**Hand-operated butterfly valve, DN80, for water lines**

**Who needs it and why**
- Pipe fitters in plant rooms and outdoor water lines, who shut off or throttle a line by handwheel.
- They must be able to remove the pipe on either side while the valve stays on the other and holds the water.

**Must fit**
- Two ASME B16.5 class 150 flanges, 190.5 mm across: four 5/8-11 UNC bolts on 152.4 mm. No loose gaskets.
- Face to face 46 mm (EN 558 series 20).
- Schedule 80 pipe, bore 73.7 mm, with the valve fully open.
- Drive joint to ISO 5211 F05: four bolts on 50 mm, 35 mm spigot, 11 mm square.
- Flanges may carry 25 mm of insulation; drive and wheel stay outside it.
- At most 300 mm above the pipe's centre and 160 mm to the side.
- At most 7.4 kg, so that one fitter can hold it in place.

**Duty**
- 16 bar either way, drop-tight; body tested at 24 bar. Water up to 85 °C.
- At most 80 N at the rim at full pressure, and at most 10 turns from open to shut. Clockwise shuts.
- Stays at any setting by itself, and shows it.
- Each end of travel adjustable by at least 4° either way.
- A 300 N pull at the rim against the end of travel breaks nothing.
- The drive can come off a shut valve under pressure without the stem blowing out.
- Outdoors in rain; not for flooded pits.

**Business**
- 3,000 a year. Middle of the market: cost matters, but so does a long life.
- We are an iron-valve foundry and machine shop. Our gear cutter has only standard hobs, fed straight across the blank, and our foundry does not fill walls under 4 mm.

---

**What the water and the fitter load**

At 16 bar the shut disc, 79.2 mm across, takes 1.6 × π × 39.6² = 7.9 kN. That force sets the stem and its bearings. Turning the disc out of its rubber takes an estimated 29 Nm, still to be tested. I size the drive for half as much again, 44 Nm, in case the seat sticks.

The hard pull is a separate case. 300 N at the rim's 62 mm mean radius is 18.6 Nm on the input shaft. Stops inside the drive take it, so it never reaches the stem.

**Letting one pipe go**

A plain ring clamped by long through-bolts is lightest, but it comes loose when one pipe is removed. Two full flanges would hold, but add iron to a tight mass limit. I choose a ring with four lugs tapped right through. Each lug is 40 mm thick, so a bolt from each side gets about 19 mm of thread, 1.2 diameters.

The body is ductile iron, sand cast with its parting through the stem's axis. Its thinnest wall, the lip round the seat, is 5.6 mm after draft and sees 2.4 × 117 / (2 × 5.6) = 25 MPa at the 24 bar test.

**Rubber that seals three places**

A liner bonded into the iron cannot shift, but a worn one scraps the body. I use a loose EPDM seat of U section, wrapped round a 28 mm wide rib. It is 50 mm wide when free, 2 mm proud on each side. The pipe flanges squeeze it down to the 46 mm of iron, so its faces are the gaskets.

The seat's bore is 78 mm, so the disc wedges in by 0.6 mm a side. Flats under the disc's hub ends are squeezed by the same amount, and the stem holes are moulded undersize. Water should touch only seat and disc, so the iron needs no more than epoxy powder.

**Disc and stem**

The disc is investment-cast 316 stainless: a lens 7.5 mm thick at the middle, with a 22 mm hub. Open, it reaches 16.6 mm into the pipe, where its chord is 2 × √(39.6² − 23²) = 64.5 mm. That clears the 73.7 mm bore.

Cross pins would drive it, but they pierce the wetted hub. A broached 14 mm square does the same with no cross holes.

One through stem of 420 stainless, 16 mm with a 14 mm foot, is hardened and tempered to about 30 HRC. The foot is its weak place in bending. Half the disc's force acts 21.4 mm from hub end to bush centre: 3,940 × 21.4 / 266 = 317 MPa, against a yield of about 750. The top square is weakest in torsion: 44,000 / (0.208 × 10.9³) = 163 MPa.

Three bronze bushes carry the stem. All their seats are bored from the top in steps, so one jig keeps them in line. The foot bush sees 3,940 / (14 × 15) = 19 MPa.

Water pushes the stem up with 1.6 × π × 8² = 320 N. A circlip on the stem, a washer and a bore circlip in the top flange hold it, with or without the drive.

**Eighty newtons, ten turns, and no creeping**

A wheel straight on the stem would need a radius of 29 / 80 = 0.36 m, far beyond the 160 mm limit, and the flow could turn it. A spur pair cuts the force but still needs a brake. A single-start worm does both jobs.

With 34 teeth to the full circle the valve takes 34 / 4 = 8.5 turns. The lead angle is atan(2/27) = 4.2°, below the friction angle of about 6° at a friction of 0.1, so the disc cannot drive the wheel.

At 29 Nm the teeth carry 29 / 0.034 = 853 N. At a poor friction of 0.2 the worm needs 853 × 13.5 × tan(4.2° + 12°) = 3.3 Nm, or 54 N at the rim. I estimate 64 N with bearings and seal.

**Teeth our hob can cut**

The usual throated iron wheel needs a hob that we lack. I cut plain helical teeth instead. They touch the worm at a point, so both sides must be hard: a cast 42CrMo4 quadrant with induction-hardened teeth, and a C45 worm hardened through.

In the hard pull, at a friction of 0.1, the teeth see 18.6 / (0.0135 × tan 10.3°) = 7.6 kN, or about 7,600 / (15 × 2 × 0.37) = 685 MPa at the root. Two 51102 ball bearings take the worm's thrust. The housing is ductile iron, because grey iron could crack at this load.

Two M8 screws in the housing stop ribs on the quadrant, 28 mm from its axis. Five degrees is 2.4 mm of screw travel, and each screw is locked by a second one.

**Keeping wheel and hand off the insulation**

Insulated flanges reach 120 mm from the pipe's centre. The top flange stands at 162 mm and the worm's axis at 195, which leaves room for a wheel of up to 149 mm. I take 139 mm. Its dish puts the rim at least 125 mm to the side, beyond the insulation, so a hand can close round it.

**How the rest is made**

Housing and cover are sand cast with draft. The housing is open at the top so that its hollow draws; its walls are cast at least 4 mm thick and its floor 4.5 mm. Two dowels centre the grey-iron cover, which is the quadrant's upper bearing.

The input shaft is ground from bar and zinc plated. The gasket is die-cut NBR and the pointer is moulded PP. Bushes, thrust bearings, seals, O-rings, circlips, pins, dowels and screws are bought.

The wheel is a bought-in aluminium casting, AlSi10Mg hardened to T6, since an iron one takes the valve past its mass limit. Its three spokes are oval, 18 × 8 mm. If one alone took the 300 N pull, 50 mm out from its start in the hub, 15 Nm would twist it: 2 × 15,000 / (π × 9 × 4²) = 66 MPa of shear, against about 100 at yield. Bending, over the 40 mm of dish, gives 300 × 40 / 254 = 47 MPa, and peaks elsewhere in the section.

**Order of assembly**

1. Press the foot, neck and top bushes into the coated body, from above.
2. Fold in the seat, push the disc in edgewise, then add the stem with its O-rings and circlip, its top slot in line with the disc, then the washer and the bore circlip.
3. In the housing, fit dowels, shaft bushes, thrust bearings, worm and shaft; pin the worm, then press in seal and end cap.
4. Add quadrant, grease, gasket, cover and pointer, and pin the wheel on.
5. With both shut, so that pointer and slot lie in line, lower the drive onto the stem, bolt it from below, and set and lock the stops.

Only silicone grease goes near the seat, since oil swells EPDM.

**Check against the brief**

- Flange bolts, 46 mm face to face, no loose gaskets: met.
- Either pipe off alone: the lugs allow it. Whether the valve then holds 16 bar, with one face of the seat no longer squeezed, is to be tested.
- Pipe bore 73.7 mm: met; the disc needs about 65.
- F05 joint and 11 mm square: met. The square stands 34 mm high, so another drive needs a socket that deep.
- Insulation: met; the rim's lowest point is 125.5 mm up, against 120.
- Height and side: met, 264.5 and 140.5 mm.
- Mass: not shown yet; 7.1 kg by calculation, dry and unpainted. With an iron handwheel it would be 7.6 kg, 0.2 too much. The thick stem, steel quadrant, thrust bearings and dowel bosses cost it, and I keep them for strength. The handwheel is aluminium instead: its 105 cm³ shed 105 × (7.2 − 2.7) = 470 g. The valve must still be weighed, since 7.59 − 0.47 = 7.12 kg leaves 0.28 for grease, paint and castings that come out thick. Those three must be added up before release.
- Body at 24 bar: met by calculation, 25 MPa against a yield of about 320.
- Drop-tight both ways, and 85 °C: to be tested. The NBR stem O-rings rule out steam.
- Rim force: to be tested; estimated at 64 N. A seat that sticks at 44 Nm would take 54 × 44 / 29 = 82 N even before bearings and seal, which is too much. If the test shows that, the disc's 0.6 mm squeeze must come down.
- Turns: met, 8.5, clockwise to shut.
- Holding a setting: to be tested under vibration. The pointer shows it against five marks.
- Stops: met, 5° either way.
- 300 N pull: to be tested. I expect no break, but a dented tooth flank, and the housing floor beside the worm comes near its yield. Floor and tooth root must first be worked out against their yields, also at a friction below 0.1, which loads them more, and whichever falls short made thicker. The buyer must say whether a dent counts as a break.
- Drive off under pressure: met; washer and circlips hold the stem against its 320 N, under 20 MPa on the shoulder of its groove. The valve must be shut first, since only the drive holds the disc. The top square alone does not show the disc's plane: a drive put back a quarter turn out would show an open valve as shut, and a fitter could open a live line. So a slot, 3 mm wide, is milled across the stem's top end in line with the disc, and the pointer must lie along it. At 1.5 mm deep it stays within the square's lead-in and costs no grip.
- Rain: to be tested. The cover overhangs its rear screws by 37 mm, so the gasket is only lightly squeezed there. If it leaks, housing and cover need screws behind the worm.
- Long life: not shown. Seat, bushes and teeth need a cycle test, to a count that the buyer has yet to give.
- Cost: not costed; to be done for 3,000 a year before release.

design.py (build123d, millimetres) builds the pieces and their assembly, and ends with product, the parts list, where each made piece names the folder of its shop programs. Its other words: bodies: what moves as one, the first standing still; joins: how the copies of a body hold; joints: a tree, each at 0 in the pose drawn; flexible: thin and springy; stops: copies that meet at the end of a range; couples: gears, screws, belts and cables; order: each copy with the way it comes from, and how far; show: about six seconds of the product at work; stands: false if it is held, hung or bolted down; mounted: what a wall, door or bench holds; yearly: how many are made in a year; spec: the ratings, loads, sizes and flows of such a product. Part 1 of 2:

FILE: design.py
"""DN80 lug butterfly valve with worm gearbox and handwheel, drawn shut."""

import math
from functools import cache

from build123d import *


DRAFT = 1  # degrees, on the sand castings
PLAY, SQUARE_PLAY, CORNER_PLAY = 0.05, 0.1, 0.2  # come off stem and shaft, and off the flats and corners of the stem's squares
PRESS, RUBBER_PRESS = 0.045, 0.3  # by which pressed metal parts, and rubber-covered ones, are larger than their seats

# Body: origin in the middle of the bore, flow along y, stem along z
RING_D, FACE_TO_FACE, LIP_BORE = 129, 46, 117  # face to face to EN 558 series 20
RIB_D, RIB_W, RIB_CHAMFER = 103, 28, 1  # the seat wraps round this rib
LUG_CIRCLE, LUG_THREAD, LUG_SINK = 152.4, 15.875, 17  # ASME B16.5 class 150: 4 x 5/8-11 UNC
LUG_TIP, LUG_R, LUG_W, LUG_FLARE, LUG_REACH = (56.5, 57.6), 15, 40, 6, 27
WEB_FROM, WEB_TOP, WEB_W = 44, 72, 22
NECK_D, BOTTOM, TOP = 36, 96, 162
PAD_W, PAD_Y, PAD_FROM, TONGUE_W = 35, 18.3, 95, 19.5
PAD_TO = 123
FLANGE_D, FLANGE_T, FLANGE_EDGE, COLLAR_D, COLLAR_H = 78, 12.5, 2, 38, 1.8
BACK_FACE = 4  # room cut under the flange for the bolt heads
BOLT_CIRCLE, BOLT_HOLE, SPIGOT_D, SPIGOT_H = 50, 6.6, 35, 3  # ISO 5211 F05
REGISTER, RECESS_D, RECESS = SPIGOT_H + 0.5, 30, 11  # under the spigot lie bore circlip, washer and stem circlip
RETAINER_Z, RETAINER_GROOVE, RETAINER_SLOT = TOP - 7, 31.4, 1.3  # DIN 472 30 x 1.2: it keeps the stem in when the gearbox is off
TOP_BUSH, NECK_BUSH, FOOT_BUSH = (16, 22, 20), (16, 20, 20), (14, 18, 15)  # bore, outside, length
TOP_BUSH_Z, NECK_BUSH_Z, FOOT_BUSH_Z = TOP - RECESS - TOP_BUSH[2], RIB_D / 2 + 2.5, -RIB_D / 2 - FOOT_BUSH[2]
BUSH_WAY, REAM_STOCK = 0.5, 0.5  # each bush passes from the top through a wider bore, and is pressed down to a shoulder

# Seat and disc
SEAT_BORE, SEAT_BAND, SEAT_MOUTH, SEAT_LAND_D, SEAT_D, SEAT_W = 78, 14, 86.5, 101, 114, 50  # the pipe flanges squeeze its width to the face to face
BEAD_R, FACE_GROOVE = 2.5, 1
HUB_FLAT, HUB_PAD_D = 37, 28  # the seat's flats under the disc's hub
SQUEEZE = 0.6  # by the disc, a side; the pipe flanges bulge the bore in by as much again
STEM_GRIP = 0.6  # by which the seat's holes are smaller than the stem
DISC_R, DISC_END = SEAT_BORE / 2 + SQUEEZE, HUB_FLAT + SQUEEZE
DISC_HUB = 22
DISC_T, LENS_R, DISC_EDGE = 7.5, 45, 1.2  # the plate's elliptic section, and the polished edges of its rim
DRIVE_SQUARE, DRIVE_CORNERS, DRIVE_TOP = 14, 15.9, 18  # the socket that drives it

# Stem, from the middle of the bore
STEM_D, FOOT_D = NECK_BUSH[0], FOOT_BUSH[0]
SQUARE, CORNERS, STEM_LEAD = 11, 13.8, 2  # at the top, an ISO 5211 diagonal square with its lead-in
STEM_RINGS, STEM_CORD, STEM_GROOVE, STEM_GROOVE_W = (NECK_BUSH_Z + 14, TOP_BUSH_Z + 10), 2, 12.8, 2.65  # an O-ring runs in each of the upper bushes
STEM_FOOT, STEM_TOP, CENTRE_HOLE = -66, TOP + 34, 2.5
MARK_W, MARK_DEPTH = 3, 1.5  # the slot in the top end, which shows the disc's plane when the gearbox is off
SQUARE_START, SQUARE_END = 1 - DISC_END, DRIVE_TOP + 5
CLIP_Z, CLIP_GROOVE, CLIP_SLOT = TOP - RECESS, 15.2, 1.1  # DIN 471 16 x 1

# Worm gear
MODULE, TEETH, PRESSURE_ANGLE, BACKLASH, TRAVEL = 2, 34, 20, 0.2, 90
WORM_PITCH_D, WORM_L, THREAD_L, WORM_COLLAR, WORM_Z = 27, 40, 23, 22, 33
LEAD, DEDENDUM, PITCH_R = math.pi * MODULE, 1.2 * MODULE, MODULE * TEETH / 2
LEAD_ANGLE = math.degrees(math.atan(MODULE / WORM_PITCH_D))
WORM_D, WORM_ROOT, WORM_Y = WORM_PITCH_D + 2 * MODULE, WORM_PITCH_D - 2 * DEDENDUM, PITCH_R + WORM_PITCH_D / 2

# Gear housing and cover: origin on the stem's axis, in the face of the top flange
CASE_D, CASE_FROM, CASE_FLOOR, CASE_TOP, CASE_WALL = 104, 7.5, 12, 59.6, 4.4
BLOCK_W, BLOCK_Y, BLOCK_FROM, BLOCK_TOP = 75.5, 52.6, 12, 52
STOP_X, STOP_Z, STOP_THREAD, STOP_SINK = 28, 44, 8, 9
STOP_FACE = BLOCK_Y - (STOP_Z - WORM_Z) * math.tan(math.radians(DRAFT))
BACK_W, BACK_Y, BARREL_D, BARREL_X = 59, 70, 34, 47.5  # the worm's chamber and bearing bosses
BAY_W, BAY_Y, POCKET_W = 44, 26.5, 50  # the hollow between the four corner bosses
SHAFT_BUSH = (15, 21, 10)  # pressed in from outside, flush with the floor of the seal's seat
THRUST_D, THRUST_H, THRUST_WASHER, THRUST_SEAT = 28, 9, 3, 29  # a 51102 at each end of the worm
SEAL_D, SEAL_W, CAP_W, SEAL_X, SEAL_LEAD = 26, 7, 6.5, 39.5, 30  # DIN 3760 shaft seal and end cap, and the angle of their lead-in
END_PLAY, WORM_PLAY = 0.5, 0.2  # of quadrant and worm
THRUST_X = (WORM_L + WORM_PLAY) / 2 + THRUST_H
STEP_D, STEP_Z, LEAD_IN = 34, 18, 0.8  # the quadrant stands on this boss; its O-rings enter over chamfers
BOLT_THREAD, BOLT_DEPTH, BOLT_BOSS_TOP = 6, 12.5, 16  # the flange bolts end blind, in arms of that boss
RELIEF, BOLT_BOSS_W = (20, 34.5), 12  # pockets in the underside
GASKET_T, COVER_FROM, COVER_TOP, COVER_PLATE, COVER_BOSS, COVER_EDGE = 0.5, 60, 68, 4, 38, 0.6  # the gasket is squeezed by a fifth
COVER_SCREWS = [(-29, -35), (29, -35), (31.5, 32.5), (-31.5, 32.5)]
COVER_HOLE, COVER_TAP_DEPTH, GASKET_HOLE = 5.5, 10, 4.4
DOWELS, DOWEL_D, DOWEL_L, DOWEL_BOSS = [(-46, 0), (46, 0)], 4, 12, 11  # they centre the cover and take its side load
DOWEL_IN, DOWEL_PRESS, DOWEL_DEPTH, DOWEL_SLIP, DOWEL_SLIP_DEPTH = 7, 0.01, 8.5, 4.03, 5.8  # m6: pressed into the housing, free in the cover
TICK_FROM, TICK_TO, TICK_W, TICK_DEPTH, TICKS = 31, 37, 1.587, 0.4, 5

# Quadrant and pointer
FOOT_JOURNAL, HEAD_JOURNAL, JOURNAL_PLAY, QUADRANT_HUB, QUADRANT_STOCK = 24, 28, 0.1, 33, 1.5
QUADRANT_FROM, QUADRANT_TO, SHOULDER_TO, SOCKET_TO, SOCKET_RELIEF, SOCKET_MOUTH = 2, 69.5, COVER_FROM - END_PLAY, 34, 14, 15
SECTOR, GEAR_FROM, GEAR_W = 140, 23.5, 15
STOP_Y, STOP_RIB, STOP_RIB_R, STOP_RIB_TOP, RIB_FILLET = 6, 10, 31, 49, 2
GEAR_TO = GEAR_FROM + GEAR_W
TWIST = math.degrees(GEAR_W * MODULE / WORM_PITCH_D / PITCH_R)
MESH = (TRAVEL / 2 - TWIST * (WORM_Z - GEAR_FROM) / GEAR_W) % (360 / TEETH)
GROOVE_START = PITCH_R * math.radians(MESH) - 1.25 * LEAD  # brings the worm into mesh
HUB_CORD, GROOVE_DEPTH, GROOVE_W, FOOT_RING_Z, HEAD_RING_Z = 1.5, 1.2, 2, 10, 64
POINTER_D, POINTER_TIP, POINTER_T, POINTER_SCREWS, POINTER_HOLE, POINTER_TAP_DEPTH = 34, 31, 2.5, 20, 3.4, 7.2

# Input shaft and handwheel; the wheel's own z runs out from the face of its hub
SHAFT_D, WHEEL_PIN_D = SHAFT_BUSH[0], 5
SHAFT_FROM, SHAFT_TO, WORM_PIN_D = -38.5, 108, 4
WORM_PIN_X = WORM_L / 2 - 1.5 * WORM_PIN_D  # in the collar, 1.5 d from the worm's end
WHEEL_X, WHEEL_PIN_Z, HUB_D, HUB_L, HUB_EDGE = 81, 9, 33, 29, 2
RIM_D, RIM_T, RIM_Z = 139, 15, 52
SPOKES, SPOKE_START, SPOKE_W, SPOKE_T, SPOKE_ROOT, SPOKE_BEND = 3, 30, 18, 8, 12, 40

UP = (Align.CENTER, Align.CENTER, Align.MIN)


def turned(*profile):
    """A solid of revolution about z, from (radius, z) corners."""
    with BuildPart() as solid:
        with BuildSketch(Plane.XZ):
            Polygon(*profile, align=None)
        revolve(axis=Axis.Z)
    return solid.part


def rod(d, z0, z1):
    return turned((0, z0), (d / 2, z0), (d / 2, z1), (0, z1))


def drilled(d, z0, z1, core=None, point=140):
    """A blind hole from z0 down to z1, with the point of its drill; core is the drill, if a tap or reamer follows it."""
    r = (core or d) / 2
    return turned((0, z0), (d / 2, z0), (d / 2, z1), *[(r, z1)] * (r < d / 2), (0, z1 - r / math.tan(math.radians(point / 2))))


def lead_in(d, z, way):
    """The chamfer at the mouth of a bore that runs that way from z."""
    return turned((0, z), (d / 2 + LEAD_IN, z), (d / 2, z + way * LEAD_IN), (0, z + way * LEAD_IN))


def around(circle, count=4, start=45):
    """(x, y) of the holes on a circle of that diameter."""
    return [tuple(Vector(circle / 2, 0).rotate(Axis.Z, start + 360 * k / count))[:2] for k in range(count)]


def slab(outline, width, edge):
    """An outline in XZ, drawn out to both sides of the parting with draft and round edges."""
    with BuildPart() as solid:
        extrude(outline, amount=width / 2, both=True, taper=DRAFT)
        faces = solid.faces().sort_by(Axis.Y)
        fillet(faces[0].edges() + faces[-1].edges(), edge)
    return solid.part


def socket_section(flats, corners):
    """A broached square with round corners."""
    with BuildSketch() as section:
        Rectangle(flats, flats)
        Circle(corners / 2, mode=Mode.INTERSECT)
    return section.sketch


@cache
def body_casting():
    apex = LUG_R / math.sin(math.radians(LUG_FLARE))
    half = (apex + LUG_REACH) * math.tan(math.radians(LUG_FLARE))
    under = TOP - FLANGE_T
    with BuildSketch(Plane.XZ) as ring:
        Circle(RING_D / 2)
    with BuildSketch(Plane.XZ) as lugs:
        with Locations(Location(LUG_TIP, 45)):
            Polygon((-LUG_REACH, -half), (apex, 0), (-LUG_REACH, half), align=None)
        fillet(lugs.vertices().sort_by(Axis.X)[-1], LUG_R)
        mirror(about=Plane.YZ)
        mirror(about=Plane.XZ)
    with BuildSketch(Plane.XZ) as webs:
        with GridLocations(0, WEB_TOP + WEB_FROM, 1, 2):
            Rectangle(2 * LUG_TIP[0], WEB_TOP - WEB_FROM)
    with BuildPart() as pad:  # the name pad, cut back for the bolt heads
        with BuildSketch(Plane.XZ) as outline:
            with Locations((0, PAD_FROM)):
                Rectangle(PAD_W, PAD_TO - PAD_FROM, align=(Align.CENTER, Align.MIN))
                Rectangle(TONGUE_W, TOP - FLANGE_T / 2 - PAD_FROM, align=(Align.CENTER, Align.MIN))
            fillet(outline.vertices(), 2.5)
        extrude(amount=PAD_Y, taper=DRAFT)
        fillet(pad.faces().sort_by(Axis.Y)[0].edges(), 2)
    with BuildPart() as body:
        with BuildSketch(Plane.XZ) as neck:  # bottom boss, neck and top flange
            Polygon((0, -BOTTOM), (NECK_D / 2, 1 - BOTTOM), (NECK_D / 2, under - COLLAR_H - 1), (COLLAR_D / 2, under - COLLAR_H),
                    (COLLAR_D / 2, under), (FLANGE_D / 2, under), (FLANGE_D / 2, TOP), (0, TOP), align=None)
            fillet(neck.vertices().sort_by(Axis.Y)[1], 3)
            fillet(neck.vertices().sort_by_distance((FLANGE_D / 2, under))[0], FLANGE_EDGE)
        revolve(axis=Axis.Z)
        add([slab(web, WEB_W, 2) for web in webs.sketch.faces()])
        fillet(body.edges(Select.NEW).filter_by(lambda e: abs(e.center().Z) > WEB_FROM + 2), 4)
        add([slab(lug, LUG_W, 1.5) for lug in lugs.sketch.faces()])
        fillet(body.edges(Select.NEW).filter_by(lambda e: abs(e.center().Z) > RIB_D / 2), 4)
        add(slab(ring.sketch, FACE_TO_FACE, 0.8))
        fillet(body.edges(Select.NEW), 1.4)
        add(pad.part)
    return body.part


def both_faces(*half):
    """A solid of revolution about y, from its (radius, y) corners on one side of the parting."""
    return turned(*[(r, -y) for r, y in half[::-1] if y], *half).rotate(Axis.X, 90)


def stem_bores():
    """(diameter, drill, z of the shoulder) of the steps down the stem's axis: three reamed seats, and the ways between them."""
    seat = lambda bush, z: (bush[1], bush[1] - REAM_STOCK, z)
    way = lambda bush, z: (bush[1] + BUSH_WAY, bush[1] + BUSH_WAY, z)
    return [seat(TOP_BUSH, TOP_BUSH_Z), way(NECK_BUSH, NECK_BUSH_Z + NECK_BUSH[2]), seat(NECK_BUSH, NECK_BUSH_Z), way(FOOT_BUSH, HUB_FLAT), seat(FOOT_BUSH, FOOT_BUSH_Z)]


def make_body():
    rib, face, lug = RIB_W / 2, FACE_TO_FACE / 2, LUG_W / 2
    with BuildPart() as body:
        add(body_casting())
        add(both_faces((RIB_D / 2, rib - RIB_CHAMFER), (RIB_D / 2 + RIB_CHAMFER, rib), (LIP_BORE / 2, rib), (LIP_BORE / 2, face), (0, face)), mode=Mode.SUBTRACT)
        with Locations([(x, 0, z) for x, z in around(LUG_CIRCLE)]):
            add(both_faces((LUG_THREAD / 2, lug - (LUG_SINK - LUG_THREAD) / 2), (LUG_SINK / 2 + 1, lug + 1), (0, lug + 1)), mode=Mode.SUBTRACT)
        add([rod(SPIGOT_D, TOP - REGISTER, TOP), rod(RECESS_D, TOP - RECESS, TOP), rod(RETAINER_GROOVE, RETAINER_Z, RETAINER_Z + RETAINER_SLOT)], mode=Mode.SUBTRACT)
        add([drilled(d, TOP, z, drill, 118) for d, drill, z in stem_bores()], mode=Mode.SUBTRACT)
        with BuildSketch(Plane.XY.offset(TOP - FLANGE_T)):
            Circle(FLANGE_D)
            Circle(COLLAR_D / 2, mode=Mode.SUBTRACT)
        extrude(amount=-BACK_FACE, mode=Mode.SUBTRACT)
        with Locations(around(BOLT_CIRCLE)):
            add(rod(BOLT_HOLE, TOP - FLANGE_T, TOP), mode=Mode.SUBTRACT)
    return body.part


def make_seat():
    """A liner of U section; its faces stand proud of the body and seal on the pipe flanges."""
    rib, face, rim = RIB_W / 2, SEAT_W / 2, SEAT_D / 2
    bead = face - BEAD_R
    pad = turned((0, HUB_FLAT), (HUB_PAD_D / 2, HUB_FLAT), (HUB_PAD_D / 2 + 7, HUB_FLAT + 6), (0, HUB_FLAT + 6))
    with BuildPart() as seat:
        with BuildSketch() as section:
            Polygon((SEAT_BORE / 2, 0), (RIB_D / 2, 0), (RIB_D / 2, rib - RIB_CHAMFER), (RIB_D / 2 + RIB_CHAMFER, rib), (rim, rib), (rim, bead),
                    (rim - BEAD_R, face - FACE_GROOVE), (SEAT_LAND_D / 2 + FACE_GROOVE, face - FACE_GROOVE), (SEAT_LAND_D / 2, face),
                    (SEAT_MOUTH / 2, face), (SEAT_BORE / 2, SEAT_BAND / 2), align=None)
            fillet(section.vertices().sort_by_distance((SEAT_MOUTH / 2, face))[0], 1)
            with Locations((rim - BEAD_R, bead)):
                Circle(BEAD_R)
            mirror(about=Plane.XZ)
        revolve(axis=Axis.Y)
        add([pad, pad.rotate(Axis.X, 180)])
        add([rod(STEM_D - STEM_GRIP, 0, rim), rod(FOOT_D - STEM_GRIP, -rim, 0)], mode=Mode.SUBTRACT)
    return seat.part


def disc_casting(stock=0):
    """A lens with a round hub; its rim is a band of a sphere, with round edges."""
    with BuildPart() as disc:
        with BuildSketch():
            Ellipse(LENS_R, DISC_T / 2)
            split(bisect_by=Plane.YZ)
        revolve(axis=Axis.Y)
        Cylinder(DISC_HUB / 2, 3 * DISC_R, rotation=(0, 0, 90))
        Box(3 * DISC_R, 2 * DISC_HUB, 2 * (DISC_R + 1), mode=Mode.INTERSECT)
        fillet(disc.edges().filter_by(GeomType.BSPLINE).filter_by(lambda e: abs(e.center().Z) < DISC_END - 1 and abs(e.center().X) < DISC_HUB), 3)
        Sphere(DISC_R + stock, rotation=(90, 0, 0), mode=Mode.INTERSECT)
        fillet(disc.faces().filter_by(GeomType.SPHERE).edges().filter_by(lambda e: abs(e.center().Y) > 0.1), DISC_EDGE + stock)
        Box(3 * DISC_R, 2 * DISC_HUB, 2 * (DISC_END + stock), mode=Mode.INTERSECT)
    return disc.part


def make_disc():
    with BuildPart() as disc:
        add(disc_casting())
        add(drilled(STEM_D, DISC_END, DRIVE_TOP), mode=Mode.SUBTRACT)
        with BuildSketch():
            add(socket_section(DRIVE_SQUARE, DRIVE_CORNERS), rotation=45)
        extrude(amount=DISC_END, both=True, mode=Mode.SUBTRACT)
    return disc.part


def stem_outline():
    """(radius, z) from the foot up."""
    foot, shank, drive, top = (FOOT_D - PLAY) / 2, (STEM_D - PLAY) / 2, (DRIVE_CORNERS - CORNER_PLAY) / 2, (CORNERS - CORNER_PLAY) / 2
    return [(foot - 0.8, STEM_FOOT), (foot, STEM_FOOT + 2), (foot, SQUARE_START), (drive, SQUARE_START + 3), (drive, SQUARE_END), (shank, SQUARE_END + 1),
            (shank, TOP - 4), (top, TOP - 0.5), (top, STEM_TOP - STEM_LEAD), (top - STEM_LEAD, STEM_TOP)]


def stem_grooves():
    """(root diameter, lower side, width) for the two O-rings and the circlip."""
    return [*[(STEM_GROOVE, z - STEM_GROOVE_W / 2, STEM_GROOVE_W) for z in STEM_RINGS], (CLIP_GROOVE, CLIP_Z, CLIP_SLOT)]


def make_stem():
    mouth = CENTRE_HOLE * math.tan(math.radians(30))
    with BuildPart() as stem:
        add(turned((0, STEM_FOOT + CENTRE_HOLE), (mouth, STEM_FOOT), *stem_outline(), (mouth, STEM_TOP), (0, STEM_TOP - CENTRE_HOLE)))
        with BuildSketch(Plane.XZ):
            for root, z, width in stem_grooves():
                with Locations((root / 2, z)):
                    Rectangle(STEM_D, width, align=Align.MIN)
        revolve(axis=Axis.Z, mode=Mode.SUBTRACT)
        for flats, start, end in ((DRIVE_SQUARE, SQUARE_START, SQUARE_END), (SQUARE, TOP, STEM_TOP)):
            with BuildSketch(Plane.XY.offset(start)):
                Circle(STEM_D)
                Rectangle(flats - SQUARE_PLAY, flats - SQUARE_PLAY, mode=Mode.SUBTRACT)
            extrude(amount=end - start, mode=Mode.SUBTRACT)
        with BuildSketch(Plane.XY.offset(STEM_TOP)):  # across the corners, as the squares stand at 45 degrees to the disc
            Rectangle(2 * STEM_D, MARK_W, rotation=-TRAVEL / 2)
        extrude(amount=-MARK_DEPTH, mode=Mode.SUBTRACT)
    return stem.part


def case_outline(z):
    """Round the housing at that height."""
    lean = (z - WORM_Z) * math.tan(math.radians(DRAFT))
    with BuildSketch() as outline:
        Circle(CASE_D / 2 - lean)
        Rectangle(BACK_W - 2 * lean, BACK_Y - lean, align=(Align.CENTER, Align.MIN))
        fillet(outline.vertices().group_by(Axis.Y)[-1], 9 - lean)
        fillet(outline.vertices().filter_by(lambda v: 1 < v.Y < CASE_D / 2), 5 + lean)
    return outline.sketch


def case_hollow():
    """The housing's mouth: room for quadrant and worm, between four corner bosses and two for the dowels."""
    wall = CASE_WALL + (CASE_TOP - WORM_Z) * math.tan(math.radians(DRAFT))
    with BuildSketch() as hollow:
        Rectangle(CASE_D, 2 * BAY_Y)
        Rectangle(BAY_W, CASE_D, align=(Align.CENTER, Align.MAX))
        Circle(CASE_D / 2 - wall, mode=Mode.INTERSECT)
        Rectangle(POCKET_W, BACK_Y - wall, align=(Align.CENTER, Align.MIN))
        with Locations(DOWELS):
            Circle(DOWEL_BOSS / 2, mode=Mode.SUBTRACT)
        fillet(hollow.vertices().filter_by(lambda v: abs(v.Y) > 1 and abs(v.X) > 1), 4.5)
    return hollow.sketch


def tower(outline, bottom, top, edge):
    """An outline at the housing's parting, on the worm's axis, drawn up and down with draft."""
    with BuildPart() as solid:
        for end in (bottom, top):
            extrude(outline.moved(Pos(0, 0, WORM_Z)), end - WORM_Z, taper=DRAFT)
        fillet(solid.faces().sort_by(Axis.Z)[0].edges(), edge)
    return solid.part

def housing_outside(stock=0):
    """Stock lies on the top and the foot."""
    with BuildSketch() as plan:
        RectangleRounded(BLOCK_W, BLOCK_Y, 2.5, align=(Align.CENTER, Align.MAX))
    with BuildPart() as block:  # carries the stop screws
        add(tower(plan.sketch, BLOCK_FROM, BLOCK_TOP, 1.8))
        fillet(block.faces().sort_by(Axis.Z)[-1].edges(), 1.5)
    with BuildPart() as housing:
        add(tower(case_outline(WORM_Z), CASE_FROM, CASE_TOP + stock, 3.5))
        with Locations((0, WORM_Y, WORM_Z)):  # the bearing bosses, their ends coned for draft
            Cylinder(BARREL_D / 2, 2 * (BARREL_X - 0.3), rotation=(0, 90, 0))
            fillet(housing.edges(Select.NEW), 2)
            add(both_faces((BARREL_D / 2, BARREL_X - 0.3), (0, BARREL_X + 0.8)), rotation=(0, 0, 90))
        fillet(housing.edges().filter_by(GeomType.CIRCLE).filter_by(lambda e: abs(e.arc_center.X) > BARREL_X - 1 and e.radius > BARREL_D / 3), 1)
        add(block.part)
        add(turned((0, -stock), (FLANGE_D / 2, -stock), (FLANGE_D / 2 + 0.3, CASE_FROM), (0, CASE_FROM)))
        fillet(housing.faces().filter_by(GeomType.CONE).sort_by(Axis.Z)[0].edges().sort_by(Axis.Z)[-1], 2.5)
        with BuildSketch(Plane.XY.offset(-stock)) as pockets:
            Circle(RELIEF[1])
            Circle(RELIEF[0], mode=Mode.SUBTRACT)
            with PolarLocations(BOLT_CIRCLE / 2, 4, 45):
                Rectangle(FLANGE_D / 2, BOLT_BOSS_W, mode=Mode.SUBTRACT)
            fillet(pockets.vertices(), 3)
        extrude(amount=CASE_FROM + stock, taper=2 * DRAFT, mode=Mode.SUBTRACT)
        fillet(housing.edges(Select.LAST).group_by(Axis.Z)[-1], 2)
    return housing.part

def housing_room(stock=0):
    """The hollow; stock lies on the quadrant's step."""
    with BuildPart() as room:
        extrude(case_hollow().moved(Pos(0, 0, CASE_TOP)), CASE_FLOOR - CASE_TOP, taper=DRAFT)
        with BuildSketch(Plane.XY.offset(CASE_FLOOR)) as arms:
            Circle(STEP_D / 2 + 0.5)
            for angle in (45, -45):
                SlotCenterToCenter(BOLT_CIRCLE, BOLT_BOSS_W, rotation=angle)
            fillet(arms.vertices().filter_by(lambda v: math.hypot(v.X, v.Y) < STEP_D / 2 + 1 and min(abs(v.X), abs(v.Y)) > 1), 3)
        extrude(amount=BOLT_BOSS_TOP - CASE_FLOOR, taper=DRAFT, mode=Mode.SUBTRACT)
        fillet(room.faces().sort_by(Axis.Z)[0].edges(), 2)
        add(turned((0, CASE_FLOOR), (STEP_D / 2 + 0.3, CASE_FLOOR), (STEP_D / 2, STEP_Z + stock), (0, STEP_Z + stock)), mode=Mode.SUBTRACT)
    return room.part


def make_housing():
    mouth = BARREL_X - 1
    with BuildPart() as housing:
        add(housing_outside())
        add(housing_room(), mode=Mode.SUBTRACT)
        add(rod(SPIGOT_D - 2 * PLAY, -SPIGOT_H, 0))
        add([rod(FOOT_JOURNAL, -SPIGOT_H, STEP_Z), lead_in(FOOT_JOURNAL, STEP_Z, -1)], mode=Mode.SUBTRACT)
        with Locations(around(BOLT_CIRCLE)):
            add(drilled(BOLT_THREAD, 0, -BOLT_DEPTH, 5).mirror(Plane.XY), mode=Mode.SUBTRACT)
        with Locations(COVER_SCREWS):
            add(drilled(5, CASE_TOP, CASE_TOP - COVER_TAP_DEPTH, 4.2), mode=Mode.SUBTRACT)
        with Locations(DOWELS):
            add(drilled(DOWEL_D, CASE_TOP, CASE_TOP - DOWEL_DEPTH), mode=Mode.SUBTRACT)
        with Locations(Location((0, WORM_Y, WORM_Z), (0, 0, 90))):
            add(both_faces((THRUST_SEAT / 2, THRUST_X), (SHAFT_BUSH[1] / 2, THRUST_X), (SHAFT_BUSH[1] / 2, SEAL_X), (SEAL_D / 2, SEAL_X),
                           (SEAL_D / 2, mouth), (SEAL_D / 2 + 2 * math.tan(math.radians(SEAL_LEAD)), mouth + 2), (0, mouth + 2)), mode=Mode.SUBTRACT)
        with Locations([Location((x, -STOP_FACE, STOP_Z), (90, 0, 0)) for x in (-STOP_X, STOP_X)]):
            add(turned((0, 1), (STOP_SINK / 2 + 1, 1), (STOP_THREAD / 2, (STOP_THREAD - STOP_SINK) / 2), (STOP_THREAD / 2, -30), (0, -30)), mode=Mode.SUBTRACT)
    return housing.part


def cover_casting(stock=0):
    with BuildPart() as cover:
        extrude(case_outline(CASE_TOP - 15).moved(Pos(0, 0, COVER_TOP)), COVER_FROM - stock - COVER_TOP, taper=2 * DRAFT)
        with BuildSketch(Plane.XY.offset(COVER_FROM - stock)):
            add(case_hollow())
        extrude(amount=COVER_TOP - COVER_PLATE - COVER_FROM + stock, taper=2 * DRAFT, mode=Mode.SUBTRACT)
        add(turned((0, COVER_FROM - stock), (COVER_BOSS / 2, COVER_FROM - stock), (COVER_BOSS / 2 + 1, COVER_TOP), (0, COVER_TOP)))
        fillet(cover.faces().filter_by(Plane.XY).sort_by(Axis.Z)[-2].edges(), 2)
    return cover.part


def tick_angles():
    return [TRAVEL * k / (TICKS - 1) for k in range(TICKS)]


def make_cover():
    with BuildPart() as cover:
        add(cover_casting())
        chamfer(cover.faces().sort_by(Axis.Z)[-1].edges(), COVER_EDGE)
        with Locations((0, 0, COVER_TOP)):
            Hole(HEAD_JOURNAL / 2)
            with Locations(COVER_SCREWS):
                Hole(COVER_HOLE / 2)
        add(lead_in(HEAD_JOURNAL, COVER_FROM, 1), mode=Mode.SUBTRACT)
        with Locations([(x, y, COVER_FROM) for x, y in DOWELS]):
            add(drilled(DOWEL_SLIP, 0, -DOWEL_SLIP_DEPTH).mirror(Plane.XY), mode=Mode.SUBTRACT)
        with BuildSketch(Plane.XY.offset(COVER_TOP)):  # shut to open, in quarters
            with PolarLocations((TICK_FROM + TICK_TO) / 2, TICKS, 0, TRAVEL, endpoint=True):
                SlotCenterToCenter(TICK_TO - TICK_FROM, TICK_W)
        extrude(amount=-TICK_DEPTH, mode=Mode.SUBTRACT)
    return cover.part


def make_gasket():
    with BuildPart() as gasket:
        with BuildSketch():
            add(case_outline(CASE_TOP))
            add(case_hollow(), mode=Mode.SUBTRACT)
            with Locations(COVER_SCREWS):
                Circle(COVER_HOLE / 2, mode=Mode.SUBTRACT)
            with Locations(DOWELS):
                Circle(GASKET_HOLE / 2, mode=Mode.SUBTRACT)
        extrude(amount=GASKET_T)
    return gasket.part


def quadrant_casting():
    """A hub with a sector about +x and two stop ribs, with its turning stock."""
    stock, hub, rim = QUADRANT_STOCK, QUADRANT_HUB / 2, PITCH_R + MODULE + QUADRANT_STOCK
    low, high = QUADRANT_FROM - stock, QUADRANT_TO + stock
    with BuildSketch(Plane.XY.offset(WORM_Z)) as sector:
        with BuildLine():
            arc = CenterArc((0, 0), rim, -SECTOR / 2, SECTOR)
            Polyline(arc @ 1, (0, 0), arc @ 0)
        make_face()
    with BuildPart() as wedge:
        for end in (GEAR_FROM, high):
            extrude(sector.sketch, end - WORM_Z, taper=DRAFT)
    with BuildPart() as quadrant:
        add(rod(CASE_D, GEAR_FROM, GEAR_TO))
        with BuildSketch(Plane.XY.offset(GEAR_TO)):
            with Locations(Rot(0, 0, -TRAVEL / 2) * Pos(STOP_RIB, -STOP_Y)):
                Rectangle(STOP_RIB_R, STOP_RIB, align=(Align.MIN, Align.MIN))
            Circle(STOP_RIB_R, mode=Mode.INTERSECT)
            mirror(about=Plane.XZ)
        extrude(amount=STOP_RIB_TOP - GEAR_TO, taper=DRAFT)
        fillet(quadrant.edges(Select.LAST).group_by(Axis.Z)[0], RIB_FILLET)
        add(wedge.part, mode=Mode.INTERSECT)
        add(turned((0, low), (FOOT_JOURNAL / 2 + stock, low), (FOOT_JOURNAL / 2 + stock + 0.4, STEP_Z - stock), (hub - 0.3, STEP_Z - stock), (hub, WORM_Z),
                   (hub - 0.8, high), (0, high)), rotation=(0, 0, 180))
        fillet(quadrant.edges(Select.NEW).filter_by(Plane.XY).filter_by(lambda e: e.length > 1), 2)
    return quadrant.part


def tooth_gap():
    """Between two involute teeth, about +x."""
    base = PITCH_R * math.cos(math.radians(PRESSURE_ANGLE))
    involute = lambda r: math.sqrt((r / base) ** 2 - 1) - math.acos(base / r)
    half = lambda r: (LEAD / 2 + BACKLASH) / (2 * PITCH_R) + involute(r) - involute(PITCH_R)
    flank = [(r * math.cos(half(r)), r * math.sin(half(r))) for r in (base + 0.1, PITCH_R, PITCH_R + MODULE + 0.3)]
    with BuildSketch() as gap:
        with BuildLine():
            ThreePointArc(*flank)
            TangentArc(flank[0], (PITCH_R - DEDENDUM, flank[0][1] - 0.45), tangent=(-1, -0.15))
            mirror(about=Plane.XZ)
            Line((PITCH_R - DEDENDUM, flank[0][1] - 0.45), (PITCH_R - DEDENDUM, 0.45 - flank[0][1]))
            Line(flank[2], (flank[2][0], -flank[2][1]))
        make_face()
    return gap.sketch


def journal(d, start, ring, end):
    """(radius, z) along a journal of the quadrant, with its lead-in and O-ring groove."""
    r, root, way = (d - JOURNAL_PLAY) / 2, d / 2 - GROOVE_DEPTH, math.copysign(1, end - start)
    near, far = ring - way * GROOVE_W / 2, ring + way * GROOVE_W / 2
    return [(r - 0.5, start), (r, start + way), (r, near), (root, near), (root, far), (r, far), (r, end)]


def make_quadrant():
    with BuildPart() as gap:
        with BuildSketch(Plane.XY.offset(GEAR_FROM), Plane.XY.offset(GEAR_TO + RIB_FILLET).rotated((0, 0, TWIST * (1 + RIB_FILLET / GEAR_W)))):
            add(tooth_gap())
        loft(ruled=True)
    with BuildPart() as quadrant:
        add(quadrant_casting())
        add(turned((0, QUADRANT_FROM), *journal(FOOT_JOURNAL, QUADRANT_FROM, FOOT_RING_Z, STEP_Z), (PITCH_R + MODULE, STEP_Z), (PITCH_R + MODULE, SHOULDER_TO),
                   *journal(HEAD_JOURNAL, QUADRANT_TO, HEAD_RING_Z, SHOULDER_TO)[::-1], (0, QUADRANT_TO)), mode=Mode.INTERSECT)
        add([gap.part.rotate(Axis.Z, 360 * k / TEETH) for k in range(-TEETH // 4, TEETH // 4)], mode=Mode.SUBTRACT)
        add(drilled(SOCKET_RELIEF, QUADRANT_TO, SOCKET_TO), mode=Mode.SUBTRACT)
        extrude(socket_section(SQUARE, CORNERS), QUADRANT_TO, mode=Mode.SUBTRACT)
        add(drilled(SOCKET_MOUTH, 0, -QUADRANT_FROM, point=118).mirror(Plane.XY), mode=Mode.SUBTRACT)  # it finds the stem
        with Locations(around(POINTER_SCREWS, 2, 0)):
            add(drilled(3, QUADRANT_TO, QUADRANT_TO - POINTER_TAP_DEPTH, 2.5), mode=Mode.SUBTRACT)
    return quadrant.part


def make_pointer():
    """It caps the hub, and lies in the plane of the disc."""
    with BuildPart() as pointer:
        with BuildSketch() as outline:
            Circle(POINTER_D / 2)
            with Locations(Rot(0, 0, -TRAVEL / 2)):
                Polygon((0, -POINTER_D / 2 + 2), (POINTER_TIP, 0), (0, POINTER_D / 2 - 2), align=None)
            fillet(outline.vertices().sort_by_distance((0, 0))[-1], 1.5)
        extrude(amount=POINTER_T, taper=3)
        with Locations([(x, y, POINTER_T) for x, y in around(POINTER_SCREWS, 2, 0)]):
            Hole(POINTER_HOLE / 2)
    return pointer.part


def worm_outline():
    """(radius, z) of the blank: a collar at each end of the thread."""
    half = [(WORM_D / 2, THREAD_L / 2 - 3), (WORM_COLLAR / 2, THREAD_L / 2), (WORM_COLLAR / 2, WORM_L / 2)]
    return [(r, -z) for r, z in half[::-1]] + half


def make_worm():
    """One start, right hand: the wheel shuts the valve clockwise."""
    width = lambda d: LEAD / 2 + (d - WORM_PITCH_D) * math.tan(math.radians(PRESSURE_ANGLE))
    with BuildPart() as groove:
        with BuildLine():
            Helix(LEAD, LEAD, WORM_PITCH_D / 2)
        with BuildSketch(Plane.XZ):
            Polygon(*[(d / 2, side * width(d) / 2) for d, side in ((WORM_ROOT, -1), (WORM_D + 1, -1), (WORM_D + 1, 1), (WORM_ROOT, 1))], align=None)
        sweep(is_frenet=True)
    with BuildPart() as worm:
        add(turned((SHAFT_D / 2, -WORM_L / 2), *worm_outline(), (SHAFT_D / 2, WORM_L / 2)))
        for turn in range(-2, 4):
            add(groove.part.moved(Pos(0, 0, GROOVE_START + turn * LEAD)), mode=Mode.SUBTRACT)
        with Locations((0, 0, WORM_PIN_X)):
            Cylinder(WORM_PIN_D / 2, WORM_D, rotation=(0, 90, 0), mode=Mode.SUBTRACT)
    return worm.part


def make_input_shaft():
    with BuildPart() as shaft:
        add(rod(SHAFT_D - PLAY, SHAFT_FROM, SHAFT_TO))
        chamfer(shaft.edges().filter_by(GeomType.CIRCLE), 1)
        with Locations((0, 0, WORM_PIN_X)):
            Cylinder(WORM_PIN_D / 2, 2 * SHAFT_D, rotation=(0, 90, 0), mode=Mode.SUBTRACT)
        with Locations((0, 0, WHEEL_X + WHEEL_PIN_Z)):
            Cylinder(WHEEL_PIN_D / 2, 2 * SHAFT_D, rotation=(90, 0, 0), mode=Mode.SUBTRACT)
    return shaft.part


def handwheel_casting(stock=0):
    ring = (RIM_D - RIM_T) / 2
    with BuildPart() as spoke:
        with BuildLine(Plane.XZ):
            bend = CenterArc((SPOKE_ROOT + SPOKE_BEND, RIM_Z - SPOKE_BEND), SPOKE_BEND, 180, -90)
            Line(bend @ 1, (ring, RIM_Z))
        with BuildSketch(Plane.XY.offset(RIM_Z - SPOKE_BEND)):
            with Locations((SPOKE_ROOT, 0)):
                Ellipse(SPOKE_W / 2, SPOKE_T / 2, rotation=90)
        sweep()
    with BuildPart() as wheel:
        with BuildSketch(Plane.XZ) as hub:
            Polygon((0, -stock), (HUB_D / 2 - 0.3, -stock), (HUB_D / 2 + 0.3, HUB_L), (0, HUB_L), align=None)
            fillet(hub.vertices().sort_by(Axis.X)[-1], 5)
        revolve(axis=Axis.Z)
        with PolarLocations(0, SPOKES, SPOKE_START):
            add(spoke.part)
        fillet(wheel.edges(Select.NEW), 6)
        with Locations((0, 0, RIM_Z)):
            Torus(ring, RIM_T / 2, rotation=(0, 0, 90))
        fillet(wheel.edges(Select.NEW), 3)
    return wheel.part


def make_handwheel():
    with BuildPart() as wheel:
        add(handwheel_casting())
        fillet(wheel.faces().sort_by(Axis.Z)[0].edges(), HUB_EDGE)
        add(rod(SHAFT_D, 0, RIM_Z), mode=Mode.SUBTRACT)
        with Locations((0, 0, WHEEL_PIN_Z)):
            Cylinder(WHEEL_PIN_D / 2, 2 * HUB_D, rotation=(90, 0, 0), mode=Mode.SUBTRACT)
    return wheel.part


# Bought parts


def make_bush(bore, outside, length):
    with BuildPart() as bush:
        add(rod(outside + PRESS, 0, length))
        Cylinder(bore / 2, 3 * length, mode=Mode.SUBTRACT)
        rims = bush.edges().filter_by(GeomType.CIRCLE).group_by(Axis.Z)
        chamfer(rims[0] + rims[-1], 0.4)
    return bush.part


def make_thrust_washer():
    """The thrust bearing's housing washer, which stands still."""
    return make_washer(SHAFT_D + 1, THRUST_D, THRUST_WASHER)


def make_thrust_bearing():
    """Its shaft washer and caged balls, drawn as one ring"""
    with BuildPart() as bearing:
        with Locations((0, 0, THRUST_WASHER)):
            add(make_washer(SHAFT_D + 2, THRUST_D - 2, THRUST_H - 2 * THRUST_WASHER))
        with Locations((0, 0, THRUST_H - THRUST_WASHER)):
            add(make_washer(SHAFT_D, THRUST_D - 0.2, THRUST_WASHER))
    return bearing.part


def make_dowel():
    with BuildPart() as dowel:
        Cylinder((DOWEL_D + DOWEL_PRESS) / 2, DOWEL_L, align=UP)
        chamfer(dowel.edges().filter_by(GeomType.CIRCLE), 0.4)
    return dowel.part


def make_o_ring(bore, cord):
    with BuildPart() as ring:
        Torus((bore + cord) / 2, cord / 2)
    return ring.part


def make_washer(bore, outside, thickness, split=0):
    with BuildPart() as washer:
        Cylinder(outside / 2, thickness, align=UP)
        Hole(bore / 2)
        if split:
            with Locations(Location((outside / 2, 0, thickness / 2), (30, 0, 0))):
                Box(outside / 2, split, 4 * thickness, mode=Mode.SUBTRACT)
    return washer.part


def make_circlip():
    inner, lug, across = CLIP_GROOVE / 2, 3.7, 3.35
    with BuildPart() as clip:
        with BuildSketch():
            with Locations((0, 0.4)):
                Circle(inner + 1.8)
            with Locations((-across, -4.5), (across, -4.5)):
                Rectangle(3.4, inner + lug, align=(Align.CENTER, Align.MAX))
            Circle(inner + lug, mode=Mode.INTERSECT)
            Circle(inner, mode=Mode.SUBTRACT)
            Rectangle(3.3, inner + 2 * lug, align=(Align.CENTER, Align.MAX), mode=Mode.SUBTRACT)
            with Locations((-across, -9), (across, -9)):
                Circle(0.85, mode=Mode.SUBTRACT)
        extrude(amount=1)
    return clip.part


def make_bore_circlip():
    outer, lug, gap = RETAINER_GROOVE / 2, 4.8, 5.5
    with BuildPart() as clip:
        with BuildSketch():
            Circle(outer)
            with Locations((0, -0.6)):
                Circle(outer - 2.4, mode=Mode.SUBTRACT)
            with PolarLocations(outer - lug / 2 - 0.2, 2, 249, 84):
                Circle(lug / 2)
                Circle(1, mode=Mode.SUBTRACT)
            Rectangle(gap, 2 * outer, align=(Align.CENTER, Align.MAX), mode=Mode.SUBTRACT)
        extrude(amount=1.2)
    return clip.part


def make_spring_pin(d, length):
    """Drawn as driven in; free, it is 0.5 larger than its hole."""
    wall = d / 5
    with BuildPart() as pin:
        add(rod(d + PRESS, -length, 0))
        chamfer(pin.edges().filter_by(GeomType.CIRCLE), wall, wall / 2)
        Hole(d / 2 - wall)
        Box(0.6 * wall, d, 3 * length, align=(Align.CENTER, Align.MAX, Align.CENTER), mode=Mode.SUBTRACT)
    return pin.part


def make_shaft_seal():
    """Rubber, steel case and garter spring, drawn as one piece"""
    r, outer = SHAFT_D / 2 - 0.3, (SEAL_D + RUBBER_PRESS) / 2
    return turned((outer - 0.4, 0), (outer, 0.7), (outer, 6.3), (outer - 0.4, SEAL_W), (outer - 1.5, SEAL_W), (outer - 1.5, 2), (r + 2.1, 2), (r + 1.8, 3),
                  (r + 2.8, 4.6), (r + 2.1, 6.6), (r + 1.6, 6.6), (r, 5), (r + 1.4, 2), (r + 1.5, 0))


def make_end_cap():
    """A steel cup in a rubber skin, drawn as one piece"""
    outer = (SEAL_D + RUBBER_PRESS) / 2
    return turned((0, 0), (outer - 0.4, 0), (outer, 0.7), (outer, CAP_W - 0.7), (outer - 0.4, CAP_W), (outer - 1.5, CAP_W), (outer - 1.5, 1.5), (0, 1.5))


def make_core_plug():
    """A cup that keeps rain off the stem; drawn as driven in, free it is 0.2 larger than its bore."""
    with BuildPart() as plug:
        Cylinder(SOCKET_RELIEF / 2 + PRESS, PLUG_H, align=UP)
        fillet(plug.edges().sort_by(Axis.Z)[0], 1.5)
        offset(amount=-0.75, openings=plug.faces().sort_by(Axis.Z)[-1])
    return plug.part


def shank(d, length):
    return turned((0, -length), (d / 2 - 0.6, -length), (d / 2, 0.6 - length), (d / 2, 0), (0, 0))


def make_hexagon_bolt():
    with BuildPart() as bolt:
        with BuildSketch():
            RegularPolygon(5, 6, major_radius=False)
        extrude(amount=4)
        add(turned((0, 0), (5, 0), (6, 0.8), (6, 3.2), (5, 4), (0, 4)), mode=Mode.INTERSECT)
        add(shank(BOLT_THREAD, BOLT_L))
    return bolt.part


def make_pan_screw(d, length, head, height):
    with BuildPart() as screw:
        Cylinder(head / 2, height, align=UP)
        fillet(screw.edges().sort_by(Axis.Z)[-1], 0.55 * height)
        add(shank(d, length))
        with BuildSketch(Plane.XY.offset(height)):
            Rectangle(0.9 * d, 0.2 * d)
            Rectangle(0.2 * d, 0.9 * d)
        extrude(amount=-0.6 * height, mode=Mode.SUBTRACT)
    return screw.part


def make_set_screw(length):
    with BuildPart() as screw:
        add(shank(STOP_THREAD, length))
        with BuildSketch():
            RegularPolygon(2, 6, major_radius=False)
        extrude(amount=-3, mode=Mode.SUBTRACT)
    return screw.part


STOP_SCREW, LOCK_SCREW = 35, 8  # M8 set screws, the second jammed on the first
BOLT_L, SPRING_WASHER_T = 22, 1.6  # the washers lie flat, as tightened
PLUG_H = 5
VALVE, GEARBOX = Pos(0, 0, BOTTOM), Pos(0, 0, BOTTOM + TOP)
STEM, QUADRANT = VALVE * Rot(0, 0, TRAVEL / 2), GEARBOX * Rot(0, 0, TRAVEL / 2)
WORM = GEARBOX * Pos(0, WORM_Y, WORM_Z) * Rot(0, 90, 0)
FLIP = Rot(180, 0, 0)

if __name__ == "__main__":
    shaft_bush, stem_ring, dowel = make_bush(*SHAFT_BUSH), make_o_ring(12.5, STEM_CORD), make_dowel()
    thrust_washer, thrust_bearing = make_thrust_washer(), make_thrust_bearing()
    bolt, spring_washer = make_hexagon_bolt(), make_washer(6.1, 9.9, SPRING_WASHER_T, 0.3)
    cover_screw, pointer_screw = make_pan_screw(5, 16, 9.5, 3.7), make_pan_screw(3, 8, 5.6, 2.4)
    stop_screw, lock_screw = make_set_screw(STOP_SCREW), make_set_screw(LOCK_SCREW)
    worm_ends = [WORM, WORM * FLIP]

    assembly = Compound(children=[
        VALVE * make_body(),  # Body-1
        VALVE * make_seat(),  # Seat-1
        VALVE * make_disc(),  # Disc-1
        STEM * make_stem(),  # Stem-1
        VALVE * Pos(0, 0, FOOT_BUSH_Z) * make_bush(*FOOT_BUSH),  # Foot bush-1
        VALVE * Pos(0, 0, NECK_BUSH_Z) * make_bush(*NECK_BUSH),  # Neck bush-1
        VALVE * Pos(0, 0, TOP_BUSH_Z) * make_bush(*TOP_BUSH),  # Top bush-1
        *[STEM * Pos(0, 0, z) * stem_ring for z in STEM_RINGS],  # Stem O-ring
        STEM * Pos(0, 0, CLIP_Z + 0.05) * make_circlip(),  # Circlip-1
        VALVE * Pos(0, 0, CLIP_Z + 1.05) * make_washer(17, 28, 2.5),  # Retaining washer-1
        VALVE * Pos(0, 0, RETAINER_Z + 0.05) * make_bore_circlip(),  # Bore circlip-1
        GEARBOX * make_housing(),  # Gear housing-1
        *[GEARBOX * Pos(x, y, -FLANGE_T) * FLIP * spring_washer for x, y in around(BOLT_CIRCLE)],  # Spring washer
        *[GEARBOX * Pos(x, y, -FLANGE_T - SPRING_WASHER_T) * FLIP * bolt for x, y in around(BOLT_CIRCLE)],  # Flange bolt
        *[end * Pos(0, 0, -SEAL_X) * shaft_bush for end in worm_ends],  # Shaft bush
        *[end * Pos(0, 0, -THRUST_X) * thrust_washer for end in worm_ends],  # Thrust washer
        *[end * Pos(0, 0, -THRUST_X) * thrust_bearing for end in worm_ends],  # Thrust bearing
        WORM * make_worm(),  # Worm-1
        WORM * make_input_shaft(),  # Input shaft-1
        WORM * Pos(-10, 0, WORM_PIN_X) * Rot(0, -90, 0) * make_spring_pin(WORM_PIN_D, 20),  # Worm pin-1
        WORM * Pos(0, 0, SEAL_X + SEAL_W) * FLIP * make_shaft_seal(),  # Shaft seal-1
        WORM * Pos(0, 0, -SEAL_X - CAP_W) * make_end_cap(),  # End cap-1
        WORM * Pos(0, 0, WHEEL_X) * make_handwheel(),  # Handwheel-1
        WORM * Pos(0, -14, WHEEL_X + WHEEL_PIN_Z) * Rot(90, 0, 0) * make_spring_pin(WHEEL_PIN_D, 28),  # Wheel pin-1
        QUADRANT * make_quadrant(),  # Quadrant-1
        QUADRANT * Pos(0, 0, FOOT_RING_Z) * make_o_ring(21.5, HUB_CORD),  # Foot O-ring-1
        QUADRANT * Pos(0, 0, HEAD_RING_Z) * make_o_ring(25.5, HUB_CORD),  # Head O-ring-1
        QUADRANT * Pos(0, 0, QUADRANT_TO - PLUG_H - 0.5) * make_core_plug(),  # Core plug-1
        GEARBOX * Pos(0, 0, (CASE_TOP + COVER_FROM - GASKET_T) / 2) * make_gasket(),  # Gasket-1
        *[GEARBOX * Pos(x, y, CASE_TOP - DOWEL_IN) * dowel for x, y in DOWELS],  # Dowel
        GEARBOX * make_cover(),  # Cover-1
        *[GEARBOX * Pos(x, y, COVER_TOP) * cover_screw for x, y in COVER_SCREWS],  # Cover screw
        QUADRANT * Pos(0, 0, QUADRANT_TO) * make_pointer(),  # Pointer-1
        *[QUADRANT * Pos(x, y, QUADRANT_TO + POINTER_T) * pointer_screw for x, y in around(POINTER_SCREWS, 2, 0)],  # Pointer screw
        *[GEARBOX * Pos(x, -STOP_Y - STOP_SCREW, STOP_Z) * Rot(90, 0, 0) * stop_screw for x in (STOP_X, -STOP_X)],  # Stop screw
        *[GEARBOX * Pos(x, -STOP_Y - STOP_SCREW - LOCK_SCREW, STOP_Z) * Rot(90, 0, 0) * lock_screw for x in (STOP_X, -STOP_X)],  # Lock screw
    ])


def copies(name, count):
    return [f"{name}-{k + 1}" for k in range(count)]


def put(names, way, travel, **more):
    return {"put": names if isinstance(names, list) else [names], "from": way, "travel": travel, **more}


ABOVE, BELOW, FRONT, RIGHT, LEFT = [0, 0, 1], [0, 0, -1], [0, -1, 0], [1, 0, 0], [-1, 0, 0]
BRONZE = {"material": "phosphor bronze", "finish": "bronze, brass-coloured"}  # on silicone grease, since oil swells the EPDM seat
SINTERED = {"material": "sintered bronze SINT-A50, oil-soaked", "finish": "bronze, brass-coloured"}
THRUST = {"bought": "single-direction thrust ball bearing DIN 711 51102, bore 15, outside 28, height 9", "material": "bearing steel 100Cr6", "finish": "ground steel"}
PIN = {"material": "spring steel", "finish": "blackened spring steel"}
STAINLESS = {"material": "stainless steel 304", "finish": "stainless steel"}
NITRILE = {"material": "rubber NBR", "finish": "black rubber"}
GLOSS_BLACK = "#121214 paint"
TURNS = TRAVEL * TEETH
RATED_BAR, STEM_TORQUE = 16, 29

product = {
    "name": "DN80 lug butterfly valve with worm gearbox",
    "yearly": 3000,
    "pieces": {
        "Body": {"folder": "body", "material": "ductile iron", "finish": "#0478e4 paint"},
        "Seat": {"folder": "seat", "material": "rubber EPDM", "finish": "black rubber"},
        "Disc": {"folder": "disc", "material": "stainless steel 316", "finish": "stainless steel"},
        "Stem": {"folder": "stem", "material": "stainless steel 420", "finish": "stainless steel"},
        "Gear housing": {"folder": "housing", "material": "ductile iron", "finish": GLOSS_BLACK},  # EN-GJS-500-7, as the body: it bears a hard pull against a stop
        "Cover": {"folder": "cover", "material": "cast iron", "finish": GLOSS_BLACK},
        "Gasket": {"folder": "gasket", **NITRILE},
        "Quadrant": {"folder": "quadrant", "material": "alloy steel 42CrMo4", "finish": "blackened steel"},
        "Worm": {"folder": "worm", "material": "steel C45", "finish": "steel"},
        "Input shaft": {"folder": "input_shaft", "material": "steel C45", "finish": "zinc steel"},
        "Handwheel": {"folder": "handwheel", "material": "cast aluminium AlSi10Mg", "finish": GLOSS_BLACK},  # iron would take the valve past its mass limit
        "Pointer": {"folder": "pointer", "material": "PP", "finish": "#c0281e plastic"},
        "Foot bush": {"bought": "solid bronze bush ISO 4379 C 14 x 18 x 15", "grams": 13, **BRONZE},
        "Neck bush": {"bought": "solid bronze bush ISO 4379 C 16 x 20 x 20", "grams": 20, **BRONZE},
        "Top bush": {"bought": "solid bronze bush ISO 4379 C 16 x 22 x 20", "grams": 31.5, **BRONZE},
        "Shaft bush": {"bought": "sintered bronze bush 15 x 21 x 10", "grams": 11.5, **SINTERED},
        "Thrust washer": {"grams": 9, **THRUST},
        "Thrust bearing": {"grams": 15, **THRUST},
        "Dowel": {"bought": "hardened dowel pin 4 m6 x 12, steel, ISO 8734", "grams": 1.2, "material": "hardened steel, 60 HRC", "finish": "ground steel"},
        "Stem O-ring": {"bought": "ORING 12.5x2", **NITRILE},  # it bears both the water and grease that creeps down from the gearbox
        "Foot O-ring": {"bought": "ORING 21.5x1.5", **NITRILE},
        "Head O-ring": {"bought": "ORING 25.5x1.5", **NITRILE},
        "Shaft seal": {"bought": "rotary shaft seal 15 x 26 x 7, type A, nbr", "grams": 5.5, **NITRILE},
        "End cap": {"bought": "sealing end cap 26 x 6.5, nbr on steel", "grams": 5, **NITRILE},
        "Core plug": {"bought": "cup core plug DIN 443 14", "grams": 2, **STAINLESS},
        "Circlip": {"bought": "shaft circlip DIN 471 16 x 1, groove 15.2 x 1.1", "grams": 0.75, "flexible": True, **PIN},
        "Retaining washer": {"bought": "small plain washer ISO 7092 M16, 17 x 28 x 2.5", "grams": 7.6, **STAINLESS},
        "Bore circlip": {"bought": "bore circlip DIN 472 30 x 1.2, groove 31.4 x 1.3", "grams": 2, "flexible": True, **PIN},
        "Worm pin": {"bought": "slotted spring pin ISO 8752 4 x 20, heavy duty, 11.24 kN", "grams": 1.2, **PIN},
        "Wheel pin": {"bought": "slotted spring pin ISO 8752 5 x 28, heavy duty, 17.54 kN", "grams": 2.6, **PIN},
        "Flange bolt": {"bought": f"ISO4017 M{BOLT_THREAD}x{BOLT_L}", **STAINLESS},
        "Spring washer": {"bought": "spring lock washer M6, DIN 7980, square section, 6.1 x 9.9 x 1.6", "grams": 0.5, **STAINLESS},
        "Cover screw": {"bought": "ISO7045 M5x16", **STAINLESS},
        "Pointer screw": {"bought": "ISO7045 M3x8", **STAINLESS},
        "Stop screw": {"bought": f"ISO4026 M8x{STOP_SCREW}", "finish": "blackened steel"},
        "Lock screw": {"bought": f"ISO4026 M8x{LOCK_SCREW}", "finish": "blackened steel"},
    },
    "bodies": {
        "frame": ["Body-1"],
        "disc": ["Disc-1", "Stem-1", *copies("Stem O-ring", 2), "Circlip-1", "Quadrant-1", "Foot O-ring-1", "Head O-ring-1", "Core plug-1", "Pointer-1", *copies("Pointer screw", 2)],
        "handwheel": ["Handwheel-1", "Wheel pin-1", "Input shaft-1", "Worm-1", "Worm pin-1", *copies("Thrust bearing", 2)],
    },
    "joins": [
        *[[bush, "Body-1", "press"] for bush in ("Foot bush-1", "Neck bush-1", "Top bush-1")],
        *[[part, "Gear housing-1", "press"] for part in [*copies("Shaft bush", 2), *copies("Dowel", 2), "Shaft seal-1", "End cap-1"]],
        *[["Worm pin-1", part, "press"] for part in ("Worm-1", "Input shaft-1")],
        *[["Wheel pin-1", part, "press"] for part in ("Handwheel-1", "Input shaft-1")],
        ["Core plug-1", "Quadrant-1", "press"],
        # A thread compound locks these, and seals the holes of the stops; a key still undoes it
        *[[screw, "Gear housing-1", "glue"] for screw in [*copies("Lock screw", 2), *copies("Cover screw", 4)]],
        *[[screw, "Quadrant-1", "glue"] for screw in copies("Pointer screw", 2)],
    ],
    "joints": [
        {"name": "handwheel", "type": "hinge", "on": "frame", "moves": "handwheel", "at": list(WORM.position), "axis": RIGHT, "range": [0, TURNS]},
        {"name": "disc", "type": "hinge", "on": "frame", "moves": "disc", "at": list(VALVE.position), "axis": ABOVE, "range": [0, TRAVEL]},
    ],
    "couples": [{"follows": "disc", "drive": "handwheel", "ratio": 1 / TEETH, "between": ["Quadrant-1", "Worm-1"]}],  # the worm locks itself, and so holds every setting
    "stops": [  # each screw moves its end by 5 degrees either way; they stand here as set and locked
        {"joint": "handwheel", "at": 0, "between": ["Quadrant-1", "Stop screw-1"]},
        {"joint": "handwheel", "at": TURNS, "between": ["Quadrant-1", "Stop screw-2"]},
    ],
